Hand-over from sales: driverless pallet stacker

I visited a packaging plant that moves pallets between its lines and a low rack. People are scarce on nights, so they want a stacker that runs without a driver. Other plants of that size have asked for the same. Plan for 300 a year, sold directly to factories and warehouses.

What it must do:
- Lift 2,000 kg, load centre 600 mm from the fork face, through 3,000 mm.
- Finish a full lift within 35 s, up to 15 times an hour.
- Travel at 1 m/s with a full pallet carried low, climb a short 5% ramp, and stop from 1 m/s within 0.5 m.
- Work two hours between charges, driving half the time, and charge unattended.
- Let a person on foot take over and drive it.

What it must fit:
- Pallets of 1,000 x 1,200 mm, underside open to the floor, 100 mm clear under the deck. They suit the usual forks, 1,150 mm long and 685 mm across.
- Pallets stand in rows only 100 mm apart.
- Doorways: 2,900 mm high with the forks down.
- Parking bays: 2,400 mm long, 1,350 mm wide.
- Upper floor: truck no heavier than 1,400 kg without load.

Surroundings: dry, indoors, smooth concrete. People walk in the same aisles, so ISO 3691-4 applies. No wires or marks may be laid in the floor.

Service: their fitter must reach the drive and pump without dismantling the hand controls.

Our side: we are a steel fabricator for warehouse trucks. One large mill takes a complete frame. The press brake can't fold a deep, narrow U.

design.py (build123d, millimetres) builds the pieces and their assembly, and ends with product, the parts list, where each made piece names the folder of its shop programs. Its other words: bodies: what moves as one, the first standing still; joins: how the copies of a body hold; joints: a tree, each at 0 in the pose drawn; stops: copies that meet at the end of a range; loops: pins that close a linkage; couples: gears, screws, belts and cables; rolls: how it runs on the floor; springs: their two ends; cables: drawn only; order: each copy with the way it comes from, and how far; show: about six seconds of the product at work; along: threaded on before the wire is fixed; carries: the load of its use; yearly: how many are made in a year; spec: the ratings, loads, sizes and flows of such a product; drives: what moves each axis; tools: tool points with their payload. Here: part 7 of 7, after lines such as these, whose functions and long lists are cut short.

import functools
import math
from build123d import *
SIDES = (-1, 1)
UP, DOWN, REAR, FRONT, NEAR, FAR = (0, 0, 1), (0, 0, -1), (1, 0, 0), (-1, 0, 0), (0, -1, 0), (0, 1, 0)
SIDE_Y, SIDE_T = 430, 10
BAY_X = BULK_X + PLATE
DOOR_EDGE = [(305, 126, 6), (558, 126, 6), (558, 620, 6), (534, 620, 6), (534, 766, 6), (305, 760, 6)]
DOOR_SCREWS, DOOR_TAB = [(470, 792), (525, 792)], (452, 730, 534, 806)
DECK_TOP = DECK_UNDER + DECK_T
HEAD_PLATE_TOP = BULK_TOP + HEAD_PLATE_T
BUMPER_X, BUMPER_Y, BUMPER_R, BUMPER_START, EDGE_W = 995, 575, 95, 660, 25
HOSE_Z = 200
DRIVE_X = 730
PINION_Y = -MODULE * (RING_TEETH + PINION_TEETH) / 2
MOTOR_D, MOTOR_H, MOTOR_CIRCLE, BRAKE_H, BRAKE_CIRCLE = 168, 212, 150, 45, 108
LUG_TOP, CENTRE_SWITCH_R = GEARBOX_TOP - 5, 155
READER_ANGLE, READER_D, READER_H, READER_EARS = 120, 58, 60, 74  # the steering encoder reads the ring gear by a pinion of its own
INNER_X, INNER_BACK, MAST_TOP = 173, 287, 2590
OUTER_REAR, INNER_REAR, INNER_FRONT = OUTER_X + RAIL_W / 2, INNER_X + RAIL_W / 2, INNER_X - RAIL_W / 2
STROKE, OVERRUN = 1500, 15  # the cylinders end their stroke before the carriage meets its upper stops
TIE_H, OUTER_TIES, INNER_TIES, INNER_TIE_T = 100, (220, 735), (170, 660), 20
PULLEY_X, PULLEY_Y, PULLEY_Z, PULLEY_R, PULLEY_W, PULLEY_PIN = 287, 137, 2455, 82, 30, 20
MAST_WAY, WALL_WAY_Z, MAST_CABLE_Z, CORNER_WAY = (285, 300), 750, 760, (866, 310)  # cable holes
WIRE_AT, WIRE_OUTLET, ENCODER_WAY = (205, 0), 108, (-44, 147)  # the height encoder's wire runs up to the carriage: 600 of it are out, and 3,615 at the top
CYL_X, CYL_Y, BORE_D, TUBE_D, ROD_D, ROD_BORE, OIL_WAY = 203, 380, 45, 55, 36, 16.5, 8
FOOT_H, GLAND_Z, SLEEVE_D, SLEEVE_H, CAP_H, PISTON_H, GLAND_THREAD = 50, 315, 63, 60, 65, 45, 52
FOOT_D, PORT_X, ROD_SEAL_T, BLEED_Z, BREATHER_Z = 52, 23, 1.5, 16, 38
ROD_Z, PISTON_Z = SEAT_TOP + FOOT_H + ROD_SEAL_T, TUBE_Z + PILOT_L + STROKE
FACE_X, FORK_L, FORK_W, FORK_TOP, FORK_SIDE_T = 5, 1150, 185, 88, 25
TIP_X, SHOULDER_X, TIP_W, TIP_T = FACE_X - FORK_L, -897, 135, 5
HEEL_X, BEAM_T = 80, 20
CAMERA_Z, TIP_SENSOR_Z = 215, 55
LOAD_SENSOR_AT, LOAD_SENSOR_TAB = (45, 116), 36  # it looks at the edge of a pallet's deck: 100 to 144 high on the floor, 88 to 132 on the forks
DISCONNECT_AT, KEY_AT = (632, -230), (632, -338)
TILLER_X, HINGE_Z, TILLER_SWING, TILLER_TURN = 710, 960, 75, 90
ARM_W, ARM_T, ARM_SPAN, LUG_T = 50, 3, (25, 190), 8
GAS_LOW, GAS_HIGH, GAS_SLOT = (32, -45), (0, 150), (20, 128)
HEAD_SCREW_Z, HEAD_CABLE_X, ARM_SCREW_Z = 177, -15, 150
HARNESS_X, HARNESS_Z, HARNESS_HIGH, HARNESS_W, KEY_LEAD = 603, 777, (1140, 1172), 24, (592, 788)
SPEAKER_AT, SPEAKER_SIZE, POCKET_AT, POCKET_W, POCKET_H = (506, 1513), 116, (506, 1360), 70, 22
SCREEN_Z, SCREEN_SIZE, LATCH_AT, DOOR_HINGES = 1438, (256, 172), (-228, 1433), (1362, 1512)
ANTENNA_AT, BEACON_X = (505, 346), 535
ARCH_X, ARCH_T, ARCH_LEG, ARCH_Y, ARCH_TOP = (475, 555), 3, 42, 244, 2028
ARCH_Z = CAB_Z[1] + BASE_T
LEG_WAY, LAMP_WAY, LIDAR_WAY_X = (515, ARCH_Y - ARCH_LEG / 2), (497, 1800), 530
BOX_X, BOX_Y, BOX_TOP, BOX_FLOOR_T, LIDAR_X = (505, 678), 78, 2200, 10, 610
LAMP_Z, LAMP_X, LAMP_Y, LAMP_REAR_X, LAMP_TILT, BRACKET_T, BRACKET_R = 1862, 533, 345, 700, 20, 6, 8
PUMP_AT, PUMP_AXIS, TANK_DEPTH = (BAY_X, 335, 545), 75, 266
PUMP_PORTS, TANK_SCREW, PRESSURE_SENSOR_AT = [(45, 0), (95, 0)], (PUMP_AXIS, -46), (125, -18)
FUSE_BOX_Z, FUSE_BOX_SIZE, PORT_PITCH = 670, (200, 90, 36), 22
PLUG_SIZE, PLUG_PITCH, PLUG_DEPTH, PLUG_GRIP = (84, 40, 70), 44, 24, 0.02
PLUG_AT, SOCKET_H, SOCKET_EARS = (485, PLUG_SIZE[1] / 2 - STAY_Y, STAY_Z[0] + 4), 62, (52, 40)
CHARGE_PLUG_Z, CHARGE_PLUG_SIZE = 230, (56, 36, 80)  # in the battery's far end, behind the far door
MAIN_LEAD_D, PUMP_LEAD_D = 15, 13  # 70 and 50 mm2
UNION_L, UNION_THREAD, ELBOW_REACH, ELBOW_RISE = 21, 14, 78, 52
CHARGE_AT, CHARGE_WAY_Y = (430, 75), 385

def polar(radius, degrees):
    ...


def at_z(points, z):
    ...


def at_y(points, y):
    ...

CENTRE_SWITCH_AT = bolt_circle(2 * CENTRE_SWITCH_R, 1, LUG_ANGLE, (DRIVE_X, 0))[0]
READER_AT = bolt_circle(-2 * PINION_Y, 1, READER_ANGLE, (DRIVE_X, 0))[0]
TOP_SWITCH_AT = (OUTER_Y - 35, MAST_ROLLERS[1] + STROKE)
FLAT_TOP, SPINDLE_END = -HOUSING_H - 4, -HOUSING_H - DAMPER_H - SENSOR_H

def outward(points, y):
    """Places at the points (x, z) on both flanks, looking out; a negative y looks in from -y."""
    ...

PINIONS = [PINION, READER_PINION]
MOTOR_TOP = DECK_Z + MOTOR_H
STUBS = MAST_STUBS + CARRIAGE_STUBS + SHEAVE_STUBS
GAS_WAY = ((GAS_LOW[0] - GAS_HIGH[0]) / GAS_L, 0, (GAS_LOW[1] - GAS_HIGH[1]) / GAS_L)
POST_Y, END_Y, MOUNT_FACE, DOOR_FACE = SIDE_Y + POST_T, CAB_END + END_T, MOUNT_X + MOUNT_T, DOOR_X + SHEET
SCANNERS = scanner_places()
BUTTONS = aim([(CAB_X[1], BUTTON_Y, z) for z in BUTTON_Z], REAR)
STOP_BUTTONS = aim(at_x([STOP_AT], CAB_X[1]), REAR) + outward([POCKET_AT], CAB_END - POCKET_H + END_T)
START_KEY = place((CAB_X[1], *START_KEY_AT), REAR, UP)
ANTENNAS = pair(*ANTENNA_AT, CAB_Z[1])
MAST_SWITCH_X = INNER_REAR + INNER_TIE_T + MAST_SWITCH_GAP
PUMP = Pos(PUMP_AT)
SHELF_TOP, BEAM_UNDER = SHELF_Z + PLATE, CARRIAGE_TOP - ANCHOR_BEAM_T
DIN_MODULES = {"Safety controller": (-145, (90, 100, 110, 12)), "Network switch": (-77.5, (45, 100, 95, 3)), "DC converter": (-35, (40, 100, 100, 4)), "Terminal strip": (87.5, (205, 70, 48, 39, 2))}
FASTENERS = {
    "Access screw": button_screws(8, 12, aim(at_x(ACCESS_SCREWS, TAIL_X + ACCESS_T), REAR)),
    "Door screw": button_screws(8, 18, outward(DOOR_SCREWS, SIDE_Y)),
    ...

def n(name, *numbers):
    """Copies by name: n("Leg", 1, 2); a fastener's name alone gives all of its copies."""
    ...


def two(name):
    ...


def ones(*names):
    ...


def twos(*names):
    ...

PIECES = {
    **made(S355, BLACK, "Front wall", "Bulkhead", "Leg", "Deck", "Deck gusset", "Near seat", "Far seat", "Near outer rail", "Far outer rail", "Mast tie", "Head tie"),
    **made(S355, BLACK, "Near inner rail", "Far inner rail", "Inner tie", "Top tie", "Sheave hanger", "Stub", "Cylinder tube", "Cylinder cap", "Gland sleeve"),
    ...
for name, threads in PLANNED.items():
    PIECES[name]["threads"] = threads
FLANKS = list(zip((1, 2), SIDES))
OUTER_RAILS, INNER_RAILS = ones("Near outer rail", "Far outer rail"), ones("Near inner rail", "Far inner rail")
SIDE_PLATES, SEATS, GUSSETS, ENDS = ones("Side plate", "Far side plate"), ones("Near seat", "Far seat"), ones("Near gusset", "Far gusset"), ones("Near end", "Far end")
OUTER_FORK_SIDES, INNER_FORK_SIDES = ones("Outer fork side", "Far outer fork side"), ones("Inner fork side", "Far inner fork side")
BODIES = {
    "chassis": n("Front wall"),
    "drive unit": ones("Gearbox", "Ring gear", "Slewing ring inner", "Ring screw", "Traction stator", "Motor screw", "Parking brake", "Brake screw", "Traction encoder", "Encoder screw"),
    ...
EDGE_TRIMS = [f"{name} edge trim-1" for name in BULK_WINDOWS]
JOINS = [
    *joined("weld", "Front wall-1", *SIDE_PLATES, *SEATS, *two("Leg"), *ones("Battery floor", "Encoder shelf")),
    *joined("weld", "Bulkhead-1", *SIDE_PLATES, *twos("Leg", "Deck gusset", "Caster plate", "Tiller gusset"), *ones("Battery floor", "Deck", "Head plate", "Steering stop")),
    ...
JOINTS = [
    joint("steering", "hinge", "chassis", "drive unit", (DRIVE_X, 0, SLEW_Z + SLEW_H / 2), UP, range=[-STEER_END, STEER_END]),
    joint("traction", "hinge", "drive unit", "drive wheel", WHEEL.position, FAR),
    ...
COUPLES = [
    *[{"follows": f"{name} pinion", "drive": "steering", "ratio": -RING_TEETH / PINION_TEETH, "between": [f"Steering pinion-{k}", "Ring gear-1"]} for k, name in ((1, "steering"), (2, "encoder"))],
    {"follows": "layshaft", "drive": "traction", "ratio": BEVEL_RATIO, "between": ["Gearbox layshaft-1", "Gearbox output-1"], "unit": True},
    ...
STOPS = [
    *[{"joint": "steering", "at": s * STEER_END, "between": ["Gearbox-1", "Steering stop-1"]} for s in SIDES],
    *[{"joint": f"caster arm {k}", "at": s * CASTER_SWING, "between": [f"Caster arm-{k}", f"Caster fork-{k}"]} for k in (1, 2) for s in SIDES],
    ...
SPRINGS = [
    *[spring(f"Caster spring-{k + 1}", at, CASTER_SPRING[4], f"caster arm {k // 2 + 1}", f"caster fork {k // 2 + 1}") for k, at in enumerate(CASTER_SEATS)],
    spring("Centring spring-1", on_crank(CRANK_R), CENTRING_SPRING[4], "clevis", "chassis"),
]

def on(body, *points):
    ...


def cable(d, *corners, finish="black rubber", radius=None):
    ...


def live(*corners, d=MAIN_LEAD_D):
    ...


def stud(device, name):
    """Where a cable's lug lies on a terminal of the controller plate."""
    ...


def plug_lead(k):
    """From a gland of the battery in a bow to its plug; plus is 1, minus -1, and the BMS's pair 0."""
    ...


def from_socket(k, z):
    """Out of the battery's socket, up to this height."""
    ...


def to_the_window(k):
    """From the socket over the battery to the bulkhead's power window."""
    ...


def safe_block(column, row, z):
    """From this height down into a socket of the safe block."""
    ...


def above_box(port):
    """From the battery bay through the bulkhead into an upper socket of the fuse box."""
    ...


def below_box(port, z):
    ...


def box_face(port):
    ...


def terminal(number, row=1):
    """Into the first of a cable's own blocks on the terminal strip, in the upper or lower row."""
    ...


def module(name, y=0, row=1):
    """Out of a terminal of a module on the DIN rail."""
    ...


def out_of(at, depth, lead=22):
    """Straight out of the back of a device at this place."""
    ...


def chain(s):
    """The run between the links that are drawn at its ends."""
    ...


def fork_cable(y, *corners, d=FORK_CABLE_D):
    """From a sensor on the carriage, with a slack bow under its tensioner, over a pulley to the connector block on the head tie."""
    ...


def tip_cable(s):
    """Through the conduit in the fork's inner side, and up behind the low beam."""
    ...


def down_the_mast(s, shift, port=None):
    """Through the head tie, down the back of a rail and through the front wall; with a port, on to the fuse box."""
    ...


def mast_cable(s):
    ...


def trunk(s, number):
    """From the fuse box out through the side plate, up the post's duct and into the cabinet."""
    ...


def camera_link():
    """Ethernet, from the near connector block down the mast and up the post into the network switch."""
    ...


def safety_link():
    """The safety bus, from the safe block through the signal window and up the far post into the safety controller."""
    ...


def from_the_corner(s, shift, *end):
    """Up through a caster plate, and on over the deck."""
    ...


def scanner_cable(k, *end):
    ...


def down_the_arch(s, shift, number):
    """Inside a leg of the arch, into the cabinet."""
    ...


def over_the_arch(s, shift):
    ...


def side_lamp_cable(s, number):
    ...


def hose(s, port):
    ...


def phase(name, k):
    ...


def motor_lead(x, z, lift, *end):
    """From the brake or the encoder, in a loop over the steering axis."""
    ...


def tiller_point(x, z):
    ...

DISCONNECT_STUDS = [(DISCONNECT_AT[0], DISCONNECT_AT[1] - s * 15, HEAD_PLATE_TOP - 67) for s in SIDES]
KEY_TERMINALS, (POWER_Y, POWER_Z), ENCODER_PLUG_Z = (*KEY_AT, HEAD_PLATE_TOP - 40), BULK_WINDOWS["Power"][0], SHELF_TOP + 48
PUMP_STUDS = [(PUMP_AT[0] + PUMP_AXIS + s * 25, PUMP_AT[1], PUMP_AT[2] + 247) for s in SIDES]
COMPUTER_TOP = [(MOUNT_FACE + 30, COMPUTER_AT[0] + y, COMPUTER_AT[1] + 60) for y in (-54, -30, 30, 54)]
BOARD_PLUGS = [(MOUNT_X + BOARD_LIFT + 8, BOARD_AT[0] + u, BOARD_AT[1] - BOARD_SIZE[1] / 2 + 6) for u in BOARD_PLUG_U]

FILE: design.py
# Rails
#   24 V power: battery > plug and socket > 400 A disconnect > 325 A fuse > 400 A main contactor > controller, steering driver and pump contactor; 70 mm2.
#     All drives together draw 321 A for the 30 s of a lift; while it pumps, the controller holds traction to 110 A, so that the peak is 425 A for 1 s
#   24 V control, 15 A: main fuse > 15 A fuse > key switch > fuse box > near trunk > DC converter (isolated, 10 A) > terminal strip;
#     the key's line also precharges the controller before the main contactor closes. The fuse box feeds the safe block, by a 5 A fuse
#   24 V safe, 3.5 A: relay board > far trunk > fuse box, whose outputs to both contactor coils, brake and lowering valve have no other supply
#   24 V charge, 100 A: side contacts > charge plug > the battery's charge port, with its own fuse and contactor; the pads are dead until the dock answers; 25 mm2
# Between chassis and cabinet
#   near trunk: the control supply, 2 cores of 2.5 mm2; far trunk: the safe rail and CAN, 4 cores; each on an L-coded M12 plug, 4 pins of 16 A
#   safety link: CANopen Safety (EN 50325-5) from the safe block to the safety controller, 3 cores, M12 of 5 pins; camera link: Ethernet
# Loads and inputs
#   traction motor, 110 A (250 peak): controller, U V W in a loop over the steering axis; 25 mm2
#   parking brake, 1.3 A: its own lead from the fuse box's safe output, in the same loop
#   steering servo with its encoder, 21 A (45 peak): 50 A fuse > steering driver, one hybrid cable; 6 mm2
#   pump motor, 190 A (270 peak): pump contactor > 200 A fuse > motor > the controller's pump stage, which ramps it and sets the lift's speed; 50 mm2
#   lowering valve, 1.2 A, and both contactor coils, 0.5 A each: the fuse box's safe outputs, each switched by itself
#   centre switch, tiller sensor, height encoder, pressure sensor, top switch, BMS (by the plug's pilot contacts): fuse box, on to the computer by CAN.
#     Lowering stops when the carriage's encoder stands still with the valve open, or the pressure falls under 9 bar: the chains are going slack
#   fork tip sensors, load sensor, the depth camera's supply: four fork cables over the pulleys > connector blocks > mast cables > fuse box
#   depth camera and lidar: an Ethernet lead each to the network switch, and on to the computer; screen and antennas: computer
#   lamps, beacon, speakers, buttons: terminal strip > computer
# The safety circuit. Each of these has an M12 socket of the safe block to itself (cores in brackets):
#   two scanners, outputs and field selection (8 each); safety edge (2); the traction encoder's second output (6), its first goes to the controller;
#   steering encoder (8); mast switch (4); tiller head: belly and tilt switches, two channels each, supply and CAN (12); the controller's torque off (4);
#   the contactors' mirror contacts (2); supply and the tiller's CAN from the fuse box (4); safety link (3)
#   The safety controller picks the scanners' fields by the traction and steering encoders, and stops the truck if the servo's angle differs by 3 degrees.
#   With the mast switch off, or its lead broken, it allows 0.3 m/s: in any turn that is under 0.01 g, against the 0.06 that tips 2,000 kg at full height.
#   In manual mode the belly switch bars travel toward the operator, and the tilt switch sets the brake with the tiller up or down.
#   Three stop buttons, two channels each, and the mode switch: terminal strip > safety controller. To stop, it takes the controller's torque off and drops the
#   relay board's two force-guided relays, and so the safe rail. The relays' break contacts and the mirror contacts are read back before each start
# The terminal strip's blocks, two ways each
#   2 control supply; 3 to 7 isolated supply, bridged; 9 to 20 computer; 23 to 30 safety controller; 35 to 38 safe rail and CAN: 60 of 78 ways
# Each signal cable holds both leads of its load; the trunks run in corrugated sleeve. Small plugs and lugs aren't drawn
CABLES = [
    *[chain(s) for s in SIDES],
    hose(-1, PUMP_PORTS[1][0]),  # SAE 100R17 DN6 wire-braid hose, 210 bar
    hose(1, PUMP_PORTS[0][0]),
    # Power
    live(*plug_lead(1)),
    cable(MAIN_LEAD_D, *plug_lead(-1)),

    live(*to_the_window(1), (590, POWER_Y - PLUG_PITCH / 2, POWER_Z), DISCONNECT_STUDS[0]),
    live(DISCONNECT_STUDS[1], (684, *DISCONNECT_STUDS[1][1:]), (684, -245, 415), stud("fuse", "in")),
    live(stud("fuse", "out"), (660, -390, 430), stud("main", "in")),
    live(stud("main", "out"), stud("pump", "in")),
    live(stud("pump", "in"), stud("controller", "B+")),
    live(stud("pump", "out"), (650, -215, 490), stud("pump fuse", "in"), d=PUMP_LEAD_D),
    live(stud("pump fuse", "out"), (606, -100, 380), (606, 150, 380), (584, 256, 380), (584, 256, PUMP_STUDS[0][2]), PUMP_STUDS[0], d=PUMP_LEAD_D),
    cable(MAIN_LEAD_D, *to_the_window(-1), *[(668, POWER_Y + PLUG_PITCH / 2, z) for z in (POWER_Z, 635)], stud("controller", "B-")),
    cable(PUMP_LEAD_D, stud("controller", "pump"), (668, -318, 560), (662, -190, 530), (606, -80, 400), (606, 140, 400), (584, 238, 400), (584, 238, PUMP_STUDS[1][2] - 32), (660, 245, PUMP_STUDS[1][2] + 4), PUMP_STUDS[1]),
    *[phase(name, k) for name, k in zip("UVW", (-1, 0, 1))],
    live(stud("controller", "B+"), (675, -275, 595), (640, -235, 560), stud("branch", "steering in"), d=6),
    live(stud("branch", "steering out"), (645, -185, 565), (645, -210, 592), stud("driver", "B+"), d=6),
    cable(6, stud("controller", "B-"), (660, -240, 650), stud("driver", "B-")),
    cable(9, stud("driver", "motor"), (640, -135, 650), (640, -140, 525), (DRIVE_X - 48, PINION_Y, 525)),
    *[cable(10, (x, SIDE_Y, CHARGE_AT[1]), (x, CHARGE_WAY_Y, CHARGE_AT[1]), (x, CHARGE_WAY_Y, CHARGE_PLUG_Z - CHARGE_PLUG_SIZE[1] / 2), finish=finish)
      for x, finish in ((CHARGE_AT[0] - 7, "red rubber"), (CHARGE_AT[0] + 7, "black rubber"))],
    # Control supply and signals in the chassis
    live(stud("fuse", "out"), (625, -300, 445), (622, -235, 455), stud("branch", "control in"), d=4),
    live(stud("branch", "control out"), (665, -190, 540), (672, -258, 600), (672, -262, 775), (*KEY_AT, 775), KEY_TERMINALS, d=4),
    live(KEY_TERMINALS, (600, -325, 790), *at_y([KEY_LEAD], -290), *at_y([KEY_LEAD], -88), (BAY_X + 20, -88, FUSE_BOX_Z + 53), d=4),
    cable(4, stud("controller", "B-"), (690, -255, 618), (690, -130, 610), (640, -60, 640), *box_face(-1)),
    cable(7, stud("controller", "CAN"), (668, -360, 575), (675, -215, 570), (650, -150, 580), *below_box(-3, 580)),
    cable(5, stud("controller", "CAN"), (676, -340, 612), (676, -200, 612), stud("driver", "CAN")),
    cable(5, stud("main", "coil"), (668, -340, 462), (668, -160, 462), (625, -90, 470), *below_box(-2, 470)),
    cable(5, stud("pump", "coil"), (662, -262, 478), (662, -175, 478), (620, -90, 490), *below_box(-1, 490)),
    cable(4, stud("main", "mirror"), (670, -320, 470), (670, -275, 470), stud("pump", "mirror")),
    motor_lead(DRIVE_X - 34, MOTOR_TOP + BRAKE_H + 13, 24, (700, -262, 692), stud("controller", "motor")),
    motor_lead(DRIVE_X - 63, MOTOR_TOP + 28, 4, *box_face(-3)),
    cable(5, (*CENTRE_SWITCH_AT, LUG_TOP + 114), (*CENTRE_SWITCH_AT, 425), (620, 110, 425), *below_box(2, 425)),
    cable(5, (PUMP_AT[0] + 180, PUMP_AT[1] - 44, PUMP_AT[2]), (PUMP_AT[0] + 180, 160, PUMP_AT[2]), (620, 120, 450), *below_box(1, 450)),
    cable(5, *[tuple((PUMP * Pos(at)).position) for y in (-105, -170) for at in at_y([PRESSURE_SENSOR_AT], y)], (690, 120, 640), *box_face(2)),
    cable(5, (TILLER_X - 34, 0, 733), (650, 0, 733), (665, 22, 700), *box_face(1)),
    cable(5, *plug_lead(0)),
    cable(5, *from_socket(0, 715), (PLUG_AT[0], 44, 715), (520, 44, MAST_CABLE_Z), *above_box(2)[1:]),
    *[trunk(s, number) for s, number in ((-1, 2), (1, 36))],
    # To the safe block
    scanner_cable(1, (872, -240, DECK_TOP + 8), (872, 110, DECK_TOP + 8), (868, 165, 425), *safe_block(5, -1, 425)),
    scanner_cable(2, *safe_block(5, 1, 425)),
    cable(5, (BUMPER_X - 24, 315, 39), (CORNER_WAY[0], CORNER_WAY[1] + 5, 39), *from_the_corner(1, 5, *safe_block(4, 1, 440))),
    cable(6, *at_z([READER_AT], DECK_TOP + READER_H + 8), *at_z([READER_AT], 440), *safe_block(0, -1, 440)),
    cable(5, stud("pump", "mirror"), (656, -245, 500), (656, -170, 500), (622, -90, 505), (622, 90, 505), *safe_block(1, -1, 490)),
    cable(5, stud("controller", "CAN"), (655, -352, 560), (700, -300, 556), (700, -225, 556), (632, -100, 545), (632, 90, 520), *safe_block(2, -1, 510)),
    cable(5, stud("controller", "motor"), (702, -262, 712), (702, -130, 712), (682, 60, 688), (770, 170, 660), *safe_block(3, -1, 600)),
    cable(6, *on("tiller", tiller_point(HEAD_CABLE_X, ARM_SPAN[1] - 20), tiller_point(HEAD_CABLE_X - 2, 45), tiller_point(HEAD_CABLE_X - 2, 25)),
          *on("clevis", tiller_point(HEAD_CABLE_X - 2, -5), tiller_point(0, -60), (TILLER_X, 0, HEAD_PLATE_TOP + SPINDLE_END - 2)), (TILLER_X, 0, 698), (715, 40, 702), (790, 150, 700), *safe_block(4, -1, 640)),
    cable(4, (MAST_SWITCH_X + 47, 0, OUTER_TIES[0] + 4.5), (MAST_SWITCH_X + 47, 0, 260), (316, 0, 320), (316, 11, 772), (622, 11, 772), (622, 33, 725), (660, 45, 725), (690, 105, 725), (735, 160, 680), *safe_block(2, 1, 620)),
    cable(6, *below_box(4, 580)[::-1], (640, 120, 560), (700, 190, 470), *safe_block(0, 1, 450)),
    safety_link(),
    # Mast and forks
    *[tip_cable(s) for s in SIDES],
    fork_cable(PULLEY_Y - 5, (HEEL_X + 24, *LOAD_SENSOR_AT), (145, *LOAD_SENSOR_AT)),
    fork_cable(5 - PULLEY_Y, (HEEL_X - BEAM_T, 0, CAMERA_Z), (130, 0, CAMERA_Z)),
    *[mast_cable(s) for s in SIDES],
    cable(5, (OUTER_REAR + 38, *TOP_SWITCH_AT), (325, *TOP_SWITCH_AT), (325, 305, 2380), (MAST_WAY[0], MAST_WAY[1] + 6, 2330), *down_the_mast(1, 6, 0)),
    camera_link(),
    cable(5, *[(x, ENCODER_WAY[0], z) for x, z in ((WIRE_AT[0] - 3, ENCODER_PLUG_Z), (266, ENCODER_PLUG_Z), (266, ENCODER_WAY[1]), (316, ENCODER_WAY[1]), (316, 768))], *above_box(-2)),
    {"d": 1, "finish": "steel", "through": [["chassis", [*WIRE_AT, SHELF_TOP + WIRE_OUTLET], UP], ["carriage", [*WIRE_AT, BEAM_UNDER - 5], UP]]},  # the draw wire
    # Cabinet and arch
    cable(6, *module("DC converter", -10, -1), (560, -30, 1360), (550, -7, 1393), *terminal(2)),
    cable(6, *module("DC converter", -10), (565, -25, 1445), (545, 14, 1425), *terminal(6)),
    cable(5, *module("Network switch", 0, -1), (549, 3, 1308), *terminal(4, -1)),
    cable(9, *module("Safety controller", 11, -1), (560, -80, 1280), (560, 119, 1280), *terminal(26, -1)),
    cable(6, *module("Safety controller", 11), (575, 20, 1425), (500, BOARD_PLUGS[1][1], 1420), (470, BOARD_PLUGS[1][1], 1418), (BOARD_PLUGS[1][0], BOARD_PLUGS[1][1], 1420), BOARD_PLUGS[1]),
    *[cable(5, plug, (plug[0], plug[1], 1412), (500, plug[1], 1430), (535, plug[1], 1420), *terminal(number)) for plug, number in zip(BOARD_PLUGS[:1] + BOARD_PLUGS[2:], (7, 35, 36))],
    cable(6, *module("Network switch"), (560, -60, 1500), (520, COMPUTER_TOP[2][1], 1590), (*COMPUTER_TOP[2][:2], 1590), COMPUTER_TOP[2]),
    cable(9, COMPUTER_TOP[3], (*COMPUTER_TOP[3][:2], 1600), (555, -50, 1600), (595, 60, 1420), (595, 56, 1337), *terminal(14, -1)),
    cable(6, *on("door", (DOOR_FACE - 38, 90, SCREEN_Z + 40), (585, 90, SCREEN_Z + 40), (615, 190, SCREEN_Z + 40)), (600, 235, 1490, None), (560, 200, 1560), (545, 150, 1610), (*COMPUTER_TOP[1][:2], 1610), COMPUTER_TOP[1]),
    *[cable(3, *out_of(at, 24, 12), (480, s * 260, 1630), (*COMPUTER_TOP[0][:2], 1630), COMPUTER_TOP[0]) for at, s in zip(ANTENNAS, SIDES)],
    *[cable(4, *out_of(at, 40, 15), (590, -40, at.position.Z), *terminal(number)) for at, number in zip(BUTTONS, (13, 15, 17))],
    *[cable(5, *out_of(at, 40), *terminal(number, row)) for at, number, row in ((START_KEY, 29, 1), (STOP_BUTTONS[0], 25, 1))],
    cable(5, *out_of(STOP_BUTTONS[1], 40), (580, -280, 1380), (580, 80, 1380), *terminal(23)),
    cable(5, *out_of(STOP_BUTTONS[2], 40), (560, 260, 1375), (560, 150, 1380), *terminal(27)),
    *[cable(4, *out_of(at, 40), (565, s * 200, 1500), *terminal(number)) for at, s, number in zip(outward([SPEAKER_AT], END_Y), SIDES, (9, 20))],
    cable(5, *out_of(Pos(BEACON_X, 0, ARCH_Z), 26), *terminal(12)),
    *[side_lamp_cable(s, number) for s, number in ((-1, 10), (1, 19))],
    cable(5, (LAMP_REAR_X - 18, 0, LAMP_Z + 12), (610, 0, LAMP_Z + 12), (565, 32, 1880), (530, 25, 1900), (LIDAR_WAY_X, 0, 1950), *over_the_arch(-1, 5), *down_the_arch(-1, 5, 11)),
    cable(5, (LIDAR_X - 54, 5, 2080), (LIDAR_WAY_X, 5, 2080), *over_the_arch(1, 5), *down_the_arch(1, 5, 5)),
    cable(6, (LIDAR_X - 54, -4, 2080), (LIDAR_WAY_X, -4, 2080), (LIDAR_WAY_X, -4, ARCH_TOP - 14), *[(x, y, z + 7) for x, y, z in over_the_arch(-1, -1)[1:]],
          *[(LEG_WAY[0] - 1, -LEG_WAY[1] + 7, z) for z in (1760, 1605)], *module("Network switch", -12)[::-1]),
]


def put(copies, way, travel):
    return [{"put": list(copies), "from": list(way), "travel": travel}]


def each(copies, way, travel):
    return [step for copy in copies for step in put([copy], way, travel)]


def along(copies, *moves):
    return [{"put": list(copies), "path": [list(move) for move in moves]}]


def group(name, steps):
    return [{"group": name, "steps": steps}]


def axis_of(at, sign=1):
    return tuple(round(sign * v, 4) for v in Plane(at).z_dir)


def fasten(*names, only=None):
    """Each fastener comes in along its own axis."""
    steps = []
    for name in names:
        _, _, places, travel = FASTENERS[name]
        ways = {}
        for k, at in enumerate(places, 1):
            if not only or k in only:
                ways.setdefault(axis_of(at, math.copysign(1, travel)), []).append(f"{name}-{k}")
        steps += [step for way, copies in ways.items() for step in put(copies, way, abs(travel))]
    return steps


def flanks(copies, travel, inward=False):
    """The near copy from the near side, the far one from the far side."""
    return [step for copy, s in zip(copies, SIDES) for step in put([copy], (0, -s if inward else s, 0), travel)]


def bogie_steps(k):
    steps = []
    for r in (2 * k - 1, 2 * k):
        roller = put(n("Load hub", r), UP, 100) + [{"put": n("Load tyre", r), "in_place": "poured"}] + put(n("Load axle", r), FAR, 100)
        for b, s in zip((2 * r - 1, 2 * r), SIDES):
            roller += put(n("Load bearing inner", b) + n("Load bearing outer", b), (0, s, 0), 30) + put(n("Axle shim", b), (0, s, 0), 15)
        steps += group(f"load roller {r}", roller)
    bogie = put(n("Bogie link", 2 * k - 1), NEAR, 20) + each([f"@load roller {r}" for r in (2 * k - 1, 2 * k)], FAR, 20) + put(n("Bogie link", 2 * k), FAR, 20)
    bogie += flanks(n("Bogie bush", 2 * k - 1, 2 * k), 12)
    steps += group(f"bogie {k}", bogie + put(n("Axle spring pin", *range(4 * k - 3, 4 * k + 1)), UP, 50))
    steps += put([f"@bogie {k}"], UP, 90) + put(n("Bogie shim", 2 * k - 1, 2 * k), UP, 45)
    return steps + put(n("Bogie pin", k), (0, SIDES[k - 1], 0), 135) + put(n("Bogie spring pin", k), UP, 60) + fasten("Bogie stop pin", only=[k])


def roller_steps(k):
    way, roller = axis_of(STUBS[k - 1]), n("Mast roller", k) if k <= 8 else n("Chain sheave", k - 8)
    steps = group(f"roller {k}", put(roller, way, 40) + put(n("Mast bearing inner", k) + n("Mast bearing outer", k), way, 35))
    steps += put([f"@roller {k}"], way, 37) + put(n("Stub circlip", k), way, 8)
    return steps + (fasten("Pad shim", only=[k]) + put(n("Thrust pad", k), way, 13) if k <= 8 else [])


def stub_steps(*numbers):
    return [step for k in numbers for step in put(n("Stub", k), axis_of(STUBS[k - 1]), 15)]


def anchor_steps(k):
    steps = group(f"anchor {k}", put(n("Chain anchor", k), UP, 30) + put(n("Chain end", k), UP, 20) + put(n("Anchor pin", k), NEAR, 32) + put(n("Anchor clip", k), FRONT, 12) + fasten("Anchor top nut", only=[k]))
    return steps + put([f"@anchor {k}"], UP, 200) + (put(n("Anchor spacer", k), DOWN, 120) if k <= 2 else []) + fasten("Anchor nut", "Anchor locknut", only=[k])


def cylinder_steps(k):
    steps = group(f"barrel {k}", put(n("Cylinder tube", k), UP, 50) + put(n("Cylinder cap", k), UP, 15) + put(n("Gland sleeve", k), DOWN, 15))
    steps += group(f"gland {k}", put(n("Gland", k), UP, 20) + put(n("Rod wiper", k), DOWN, 10))
    rod = put(n("Piston", k), UP, 30) + put(n("Piston seal", k), DOWN, 50) + put(n("Guide band", k), UP, 25) + fasten("Rod seal", only=[2 * k]) + put(n("Cylinder rod", k), DOWN, 30)
    steps += group(f"foot {k}", put(n("Rod foot", k), UP, 20) + fasten("Rod seal", only=[2 * k - 1]) + put(n("Burst valve", k), REAR, 15))
    steps += group(f"cylinder {k}", rod + put([f"@gland {k}"], DOWN, 185) + put([f"@barrel {k}"], UP, 1655) + put([f"@foot {k}"], DOWN, 30))
    return steps + put([f"@cylinder {k}"], UP, 30) + put(n("Cylinder guide", k), UP, 320) + along(n("Hose elbow", k), (90, 0, 0), (0, SIDES[k - 1] * 150, 0))


def caster_steps(k):
    steps = put([copy for name in ("Caster top", "Caster fork", "Caster arm", "Caster wheel") for copy in n(name, k)], UP, 20) + flanks(n("Caster spring", 2 * k - 1, 2 * k), 40)
    return group(f"caster {k}", steps) + each(n("Caster shim", 2 * k, 2 * k - 1) + [f"@caster {k}"], DOWN, 220)


def pinion_steps(k, case, shaft, screw):
    """The unit comes from above with its key in place, its pinion from below."""
    key_way = tuple(round(v, 4) for v in Plane(PINIONS[k - 1]).x_dir)
    steps = group(case.lower(), put(ones(case, shaft), UP, 20) + put(n("Shaft key", k + 2), key_way, 10)) + put([f"@{case.lower()}"], UP, 85) + fasten(screw)
    return steps + each(n("Steering pinion", k) + n("Pinion washer", k), DOWN, 300) + fasten("Pinion screw", only=[k])


def cabinet_foot_steps(k):
    return group(f"cabinet foot {k}", put(n("Cabinet foot", k), UP, 10) + put(n("Foot gusset", 2 * k - 1, 2 * k), DOWN, 50))


def scanner_steps(k):
    way = tuple(round(v, 4) for v in Plane(SCANNERS[k - 1]).x_dir)
    steps = put(n("Scanner bracket", k), UP, 20) + put(n("Scanner", k) + n("Scanner window", k), way, 80) + fasten("Scanner screw", only=[2 * k - 1, 2 * k])
    steps += put(n("Scanner guard", k), way, 80) + fasten("Scanner guard screw", only=range(4 * k - 3, 4 * k + 1))
    return group(f"scanner {k}", steps) + put([f"@scanner {k}"], UP, 200)


def end_panel_steps(k, s):
    nuts = range(4 * k - 3, 4 * k + 1)
    steps = put(n("End panel", k), (0, s, 0), 10) + put(n("Stop pocket", k), (0, -s, 0), 10) + fasten("Speaker clinch nut", only=nuts) + put(n("Speaker", k), (0, s, 0), 45)
    steps += fasten("Speaker screw", only=nuts) + put(n("Stop button", k + 1), (0, s, 0), 70) + fasten("Panel nut", only=[7 + k])
    return group(f"end panel {k}", steps) + put([f"@end panel {k}"], (0, s, 0), 70)


def battery_door_steps(k):
    s, top = SIDES[k - 1], max(z for _, z, _ in DOOR_EDGE)
    swing = {"at": [DOOR_SCREWS[0][0], s * SIDE_Y, top], "axis": [s, 0, 0], "angle": 30}
    steps = group(f"battery door {k}", put(n("Battery door", k), UP, 20) + put(n("Door tab", k), (0, -s, 0), 10))
    return steps + [{**put([f"@battery door {k}"], (0, *polar(1, s * 30 - 90)), 120)[0], "turn": swing}]


def for_both(steps):
    return steps(1) + steps(2)


ORDER = [
    # The chassis weldment
    *put(n("Front wall"), UP, 50), *put(two("Leg"), DOWN, 60), *put(two("Leg web"), UP, 20), *put(n("Battery floor"), REAR, 50), *put(n("Bulkhead"), UP, 120),
    *put(SEATS, FRONT, 50), *flanks(SIDE_PLATES, 30), *flanks(two("Side stay"), 20, True), *put(n("Wall beam"), UP, 80), *put(two("Deck gusset"), REAR, 50), *put(n("Deck"), UP, 50), *put(two("Caster plate"), REAR, 400),
    *put(n("Tail plate"), REAR, 50), *put(two("Corner wall"), DOWN, 170), *put(two("Corner strip"), UP, 30), *put(n("Bumper plate"), DOWN, 50), *put(n("Bumper rib"), UP, 20),
    *put(two("Tiller gusset"), REAR, 50), *put(n("Head plate"), UP, 50), *put(twos("Swivel stop", "Cowl lug", "Scanner kerb"), UP, 30), *put(n("Steering stop"), REAR, 20), *put(n("Spring post"), REAR, 80), *put(n("Encoder shelf"), FRONT, 20),
    *fasten("Plate grommet", only=(1, 2, 3, 4, 9)), *fasten("Wall grommet"), *fasten("Lead grommet", only=[4]), *put(EDGE_TRIMS, FRONT, 12),
    *put(n("Disconnect switch"), DOWN, 70), *put(n("Truck key switch"), UP, 60), *fasten("Panel nut", only=[11, 12]),
    *put(two("Slide strip"), UP, 10), *fasten("Slide screw", "Battery sleeve"), *put(n("Height encoder"), UP, 20), *fasten("Wire encoder screw"),
    # Rollers and casters
    *for_both(bogie_steps),
    *for_both(caster_steps), *fasten("Caster screw"),
    # Controllers
    *group("controllers", put(n("Controller plate"), REAR, 20) + put(ones("Traction controller", "Steering driver", "Main fuse", "Pump fuse", "Branch fuses") + two("Contactor"), REAR, 20) + fasten("Device screw")),
    *put(["@controllers"], REAR, 350), *fasten("Plate screw"), *put(n("Fuse box"), REAR, 350), *fasten("Fuse box screw"),
    # Drive and steering
    *group("wheel", put(n("Wheel rim"), FAR, 20) + put(n("Drive tyre"), NEAR, 75)),
    *group("drive", put(ones("Gearbox", "Gearbox input", "Gearbox layshaft", "Gearbox output"), UP, 50) + put(["@wheel"], NEAR, 160) + fasten("Wheel nut") + put(n("Ring gear"), UP, 70)
           + put(ones("Slewing ring inner", "Slewing ring outer"), UP, 50) + fasten("Ring screw")),
    *put(["@drive"], DOWN, 340), *fasten("Deck screw"),
    *group("motor", put(ones("Traction stator", "Traction rotor"), UP, 20) + put(two("Shaft key"), REAR, 10)), *along(["@motor"], (0, 0, 55), (300, 0, 0)), *fasten("Motor screw"),
    *along(ones("Parking brake", "Brake disc"), (0, 0, 65), (300, 0, 0)), *fasten("Brake screw"), *along(n("Traction encoder"), (0, 0, 20), (300, 0, 0)), *fasten("Encoder screw"),
    *pinion_steps(1, "Steering servo", "Steering shaft", "Servo screw"), *pinion_steps(2, "Steering encoder", "Encoder shaft", "Steering encoder screw"),
    *put(n("Safe block"), UP, 20), *fasten("Safe block screw"),
    *put(n("Centre switch"), UP, 90), *fasten("Small sensor nut", only=[1]),
    # The outer mast
    *group("outer mast", put(n("Mast tie", 1), REAR, 30) + put(OUTER_RAILS, FRONT, 30) + put(n("Mast tie", 2) + n("Head tie"), REAR, 30) + put(GUSSETS, UP, 30) + flanks(two("Rail lug"), 15)
           + put(n("Top switch"), REAR, 20) + put(n("Mast switch"), REAR, 35) + fasten("Small sensor nut", only=[2]) + fasten("Small sensor nut", only=[3]) + for_both(anchor_steps) + put(two("Cable junction"), UP, 20) + fasten("Junction screw")
           + fasten("Plate grommet", only=(5, 6)) + put(two("Cable clamp"), UP, 20) + put(n("Cable clip", 1, 2, 3, 4), REAR, 15) + fasten("Clamp screw", "Clip screw")),
    *put(["@outer mast"], FRONT, 200), *flanks(two("Mast pin"), 80), *fasten("Mast bolt", "Pin set screw"),
    *for_both(cylinder_steps), *fasten("Guide sleeve", "Guide screw", "Foot set screw", "Bleed screw", "Breather"),
    # Carriage and inner mast
    *group("carriage", put(n("Low beam"), UP, 20) + put(INNER_FORK_SIDES, FRONT, 100) + flanks(two("Fork conduit"), 12) + put(n("High beam"), REAR, 30) + flanks(OUTER_FORK_SIDES, 30)
           + put(two("Fork top"), DOWN, 70) + put(two("Shank cover"), FRONT, 60) + put(two("Fork tip"), FRONT, 20) + put(two("Tip plate"), FRONT, 20)
           + put(two("Roller plate"), REAR, 30) + put(n("Anchor beam"), UP, 20) + stub_steps(5, 6, 7, 8) + [step for k in (5, 6, 7, 8) for step in roller_steps(k)]
           + anchor_steps(3) + anchor_steps(4) + fasten("Plate grommet", only=(7, 8)) + put(n("Fork sensor", 1, 2, 3), FRONT, 90) + fasten("Fork sensor nut") + put(n("Depth camera"), FRONT, 20) + fasten("Camera screw")
           + put(two("Cable tensioner"), DOWN, 20) + fasten("Tensioner screw", "Wire screw")),
    *group("inner mast", put(n("Inner tie", 1), REAR, 30) + put(INNER_RAILS, FRONT, 30) + put(n("Inner tie", 2), REAR, 30) + put(n("Top tie"), UP, 50)
           + put(twos("Sheave hanger", "Pulley hanger"), DOWN, 20) + put(two("Cable keeper"), REAR, 120) + stub_steps(1, 2, 3, 4, 9, 10) + [step for k in (1, 2, 3, 4, 9, 10) for step in roller_steps(k)]
           + for_both(lambda k: group(f"pulley {k}", put(n("Pulley pin", k), UP, 20) + put(n("Cable pulley", k), (0, -SIDES[k - 1], 0), 35)) + put([f"@pulley {k}"], DOWN, 200))
           + fasten("Pulley screw") + put(["@carriage"], DOWN, 900) + put(n("Stop block", 1, 2, 3, 4), FRONT, 15) + fasten("Stop screw")),
    *put(["@inner mast"], UP, 2600), *fasten("Cylinder screw"),
    *along(n("Mast screen"), (20, 0, 0), (0, 0, 25), (0, -800, 0)), *put(n("Mast screen screw"), REAR, 150),
    *put(n("Earthing strap"), NEAR, 20), *fasten("Strap screw"),
    # Power unit and battery
    *group("power unit", put(n("Valve block"), UP, 20) + put(n("Oil tank"), DOWN, TANK_DEPTH + 20) + put(n("Pump motor"), UP, 20) + fasten("Tank screw", "Pump motor screw") + put(two("Hose fitting"), NEAR, 15)),
    *along(["@power unit"], (0, 0, 15), (400, 0, 0)), *fasten("Pump screw"),
    *put(n("Charging contacts"), FAR, 20), *fasten("Contact screw"),
    *put(n("Battery socket"), FAR, 20), *fasten("Socket screw"),
    *put(n("Battery"), NEAR, 850), *[step for k, s in FLANKS for step in along(n("Battery screw", 2 * k - 1, 2 * k), (0, 0, 40), (0, s * 150, 0))],
    *along(n("Battery plug"), (0, 0, -PLUG_DEPTH - 8), (0, -100, 0)), *put(n("Charge plug"), FAR, 150),
    *for_both(battery_door_steps), *fasten("Door screw"),
    # The tiller's swivel, the posts, the lid and the cowl
    *group("swivel", put(n("Tiller housing"), UP, 20) + put(n("Tiller bearing inner", 1) + n("Tiller bearing outer", 1), UP, 15) + put(n("Tiller bearing inner", 2) + n("Tiller bearing outer", 2), DOWN, 15)),
    *along(["@swivel"], (0, 0, -16), (0, 0, -70), (250, 0, 0)), *fasten("Housing screw"),
    *group("spindle", put(n("Tiller spindle"), UP, 20) + put(n("Swivel pin"), REAR, 25) + put(n("Drag ring"), DOWN, 125)), *put(["@spindle"], UP, 125), *put(n("Centring spring"), UP, 30),
    *put(n("Spindle circlip"), DOWN, 45), *put(ones("Damper case", "Damper rotor"), DOWN, 45), *put(n("Tiller sensor"), DOWN, 30), *fasten("Sensor screw"),
    *for_both(lambda k: group(f"post {k}", put(n("Post", k), UP, 20) + put(n("Post duct", k), (0, SIDES[k - 1], 0), 10))), *flanks(["@post 1", "@post 2"], 20),
    *fasten("Post bolt", "Post top bolt"), *for_both(cabinet_foot_steps), *flanks(["@cabinet foot 1", "@cabinet foot 2"], 20, True), *fasten("Foot bolt", "Foot nut"),
    *along(n("Lid"), (0, 0, 160), (650, 0, 0)), *fasten("Cover sleeve", only=(5, 6)), *fasten("Lid screw", "Cowl standoff"),
    *along(n("Cowl"), (0, 0, 14), (350, 0, 70)), *fasten("Cover sleeve", only=range(7, 13)), *fasten("Cowl screw"),
    *put(n("Access plate"), REAR, 20), *fasten("Access screw"), *put(n("Safety edge"), DOWN, 30), *fasten("Edge screw"),
    *for_both(scanner_steps), *fasten("Scanner foot screw"),
    # The cabinet and the arch, wired on a bench
    *group("electrics", put(n("Mounting plate"), REAR, 10) + fasten("Board standoff") + put(ones("Computer", "Relay board", "DIN rail"), REAR, 20)
           + fasten("Computer screw", "Board screw") + each(n("Rail end clip", 1) + ones(*DIN_MODULES) + n("Rail end clip", 2), FAR, 450) + fasten("Rail screw")),
    *group("door", put(n("Cabinet door"), REAR, 10) + fasten("Door clinch nut") + put(n("Door gasket"), FRONT, 10) + put(ones("Screen case", "Screen glass"), REAR, 45) + fasten("Screen screw")
           + put(ones("Door latch", "Latch handle"), REAR, 30) + fasten("Panel nut", only=[13]) + put(n("Latch tongue"), FRONT, 20) + fasten("Tongue screw")),
    *group("back", put(n("Cabinet back"), FRONT, 10) + fasten("Plate standoff")),
    *group("box", put(n("Lidar box"), UP, 10) + put(n("Lidar side"), FAR, 10) + put(n("Lidar lid"), FRONT, 180) + put(two("Guard post"), UP, 10) + put(n("Lidar guard"), UP, 10) + fasten("Guard screw")),
    *group("wrap", put(n("Outer wrap"), UP, 10) + fasten("Arch clinch nut", only=range(1, 5))),
    *group("arch plate", put(n("Arch plate", 2), UP, 10) + fasten("Arch clinch nut", only=(5, 6))),
    *group("arch", put(n("Arch base"), UP, 10) + put(n("Arch plate", 1), UP, 10) + each(["Inner wrap-1", "@wrap"], REAR, 90) + put(["@arch plate"], REAR, 10) + put(n("Lidar floor"), UP, 10)
           + fasten("Lead grommet", only=(1, 2, 3)) + fasten("Lidar grommet") + put(n("Beacon"), UP, 30) + fasten("Panel nut", only=[10]) + put(n("Lidar"), UP, 10) + fasten("Lidar screw") + put(["@box"], UP, 210) + flanks(two("Box strip"), 10) + fasten("Box screw")
           + flanks(two("Side lamp bracket"), 10) + put(n("Rear lamp bracket"), REAR, 200) + fasten("Bracket screw") + put(n("Spot lamp", 1, 2, 3), UP, 10) + fasten("Lamp screw")),
    *group("cabinet", put(n("Cabinet shell"), UP, 10) + flanks(ENDS, 40) + fasten("Shell clinch nut", "Hinge clinch nut", "End clinch nut", "Cabinet grommet") + fasten("Plate grommet", only=(10, 11)) + put(["@back"], FRONT, 30)
           + put(two("White button") + ones("Green button", "Mode key switch", "Stop button"), REAR, 45) + put(two("Antenna"), UP, 30) + fasten("Panel nut", only=range(1, 8))
           + put(["@electrics"], REAR, 240) + fasten("Mount screw") + along(["@door"], (0, 14, 0), (45, 0, 0))
           + for_both(lambda k: put(n("Door hinge", k) + n("Door leaf", k), REAR, 10)) + fasten("Hinge screw", "Leaf screw") + end_panel_steps(1, -1) + end_panel_steps(2, 1) + fasten("End screw")
           + put(["@arch"], UP, 30) + fasten("Base screw")),
    *put(["@cabinet"], UP, 20), *fasten("Cabinet screw"),
    # The tiller
    *group("clevis", put(n("Clevis base"), UP, 10) + put(two("Spring ear") + ones("Clevis front", "Clevis back"), UP, 10) + put(two("Clevis cheek"), UP, 130)),
    *put(["@clevis"], UP, 20), *fasten("Clevis screw"),
    *group("arm", put(n("Tiller arm"), UP, 10) + flanks(two("Arm lug"), 10) + flanks(two("Arm bush"), 10) + put(ones("Gas spring tube", "Gas spring rod"), GAS_WAY, 150)
           + put(two("Spring spacer"), UP, 50) + fasten("Spring screw", "Spring nut") + put(n("Tiller head"), UP, 30) + fasten("Head screw", "Arm screw")),
    *along(["@arm"], (0, 0, 100), (300, 0, 0)), *put(n("Hinge pin"), NEAR, 95), *flanks(two("Hinge cap"), 10), *fasten("Cap sleeve", "Cap screw"), *put(n("Ear pin"), NEAR, 70),
    # The hood goes on last, and comes off for service by its four screws and the knob
    *along(n("Hood"), (8, 0, 4), (20.5, 0, 65), (400, 0, 0)), *put(n("Cover sleeve", 1, 2, 3, 4), UP, 90),
    *put(n("Switch panel"), UP, 70), *put(n("Hood screw"), UP, 90), *put(n("Disconnect knob"), UP, 45),
]

product = {
    "name": "Autonomous pallet stacker, 2,000 kg, 3,000 mm",
    "yearly": 300,
    "pieces": PIECES,
    "bodies": BODIES,
    "joins": JOINS,
    "joints": JOINTS,
    "stops": STOPS,
    "couples": COUPLES,
    "springs": SPRINGS,
    "loops": [{"between": ["gas rod", "clevis"], "at": [TILLER_X + GAS_LOW[0], 0, HINGE_Z + GAS_LOW[1]], "axis": list(FAR)}],
    "rolls": {
        "along": list(REAR),
        "wheels": [["traction", "Drive tyre-1"], *[[f"load roller {k}", f"Load tyre-{k}"] for k in range(1, 5)], *[[f"caster wheel {k}", f"Caster wheel-{k}"] for k in (1, 2)]],
        "driven_by": "traction",
    },
    "drives": [
        # 7 N m (18 peak) x 28 x 0.95; 3000 rpm gives 1.29 m/s. Laden, the flat asks 90 N m and a 5% ramp 270.
        # The wheel then carries 8 kN, and 6 while it brakes forks first: its grip of 0.6, not the brake, sets the stop from 1 m/s at 0.37 m
        {"joint": "traction", "by": ["Traction stator-1", "Traction rotor-1"], "rated": 185, "peak": 480, "speed": 640, "brake": True},
        # 1.27 N m x 50 x 4.8 x 0.82
        {"joint": "steering", "by": ["Steering servo-1", "Steering shaft-1"], "rated": 250, "peak": 500, "speed": 60},
        # two 45 bores at 160 bar (180 at the relief valve); 9.5 l/min. The check valve holds the load, and is listed as the brake
        {"joint": "lift", "by": ["Cylinder rod-1", "Cylinder tube-1"], "rated": 50800, "peak": 57200, "speed": 50, "brake": True},
    ],
    "tools": [{"on": "Fork top-1", "at": [FACE_X - 600, 0, FORK_TOP], "payload_kg": 2000}],
    "carries": [{"on": two("Fork top"), "newtons": 19620}],
    "cables": CABLES,
    "order": ORDER,
    "show": [
        {"move": {"traction": -360}, "seconds": 1.2},
        {"move": {"lift": 150}, "seconds": 0.6},
        {"move": {"traction": 0}, "seconds": 1.2},
        {"move": {"steering": 60}, "seconds": 0.5},
        {"move": {"steering": 0}, "seconds": 0.5},
        {"move": {"lift": STROKE}, "seconds": 2},
        {"move": {"lift": 0, "tiller": 55}, "seconds": 1.5},
        {"move": {"tiller swivel": 50, "steering": 50}, "seconds": 0.6},
        {"move": {"tiller swivel": 0, "steering": 0}, "seconds": 0.6},
        {"move": {"tiller": 0}, "seconds": 0.5},
    ],
    "spec": {
        "grams": 1100000,
        "volts": 24,
        "size": [BUMPER_X + EDGE_W - TIP_X, 2 * (BUMPER_Y + EDGE_W), MAST_TOP + 12],
        "loads": [{"in": "Cylinder tube-1", "bar": 180}],
        "flows": [{"of": "hydraulic oil", "bar": 180, "in": [CYL_X + PORT_X + ELBOW_REACH, s * CYL_Y, HOSE_Z + ELBOW_RISE - 6], "out": [CYL_X, s * CYL_Y, PISTON_Z + PISTON_H + 20], "bore": 5} for s in SIDES],
    },
}
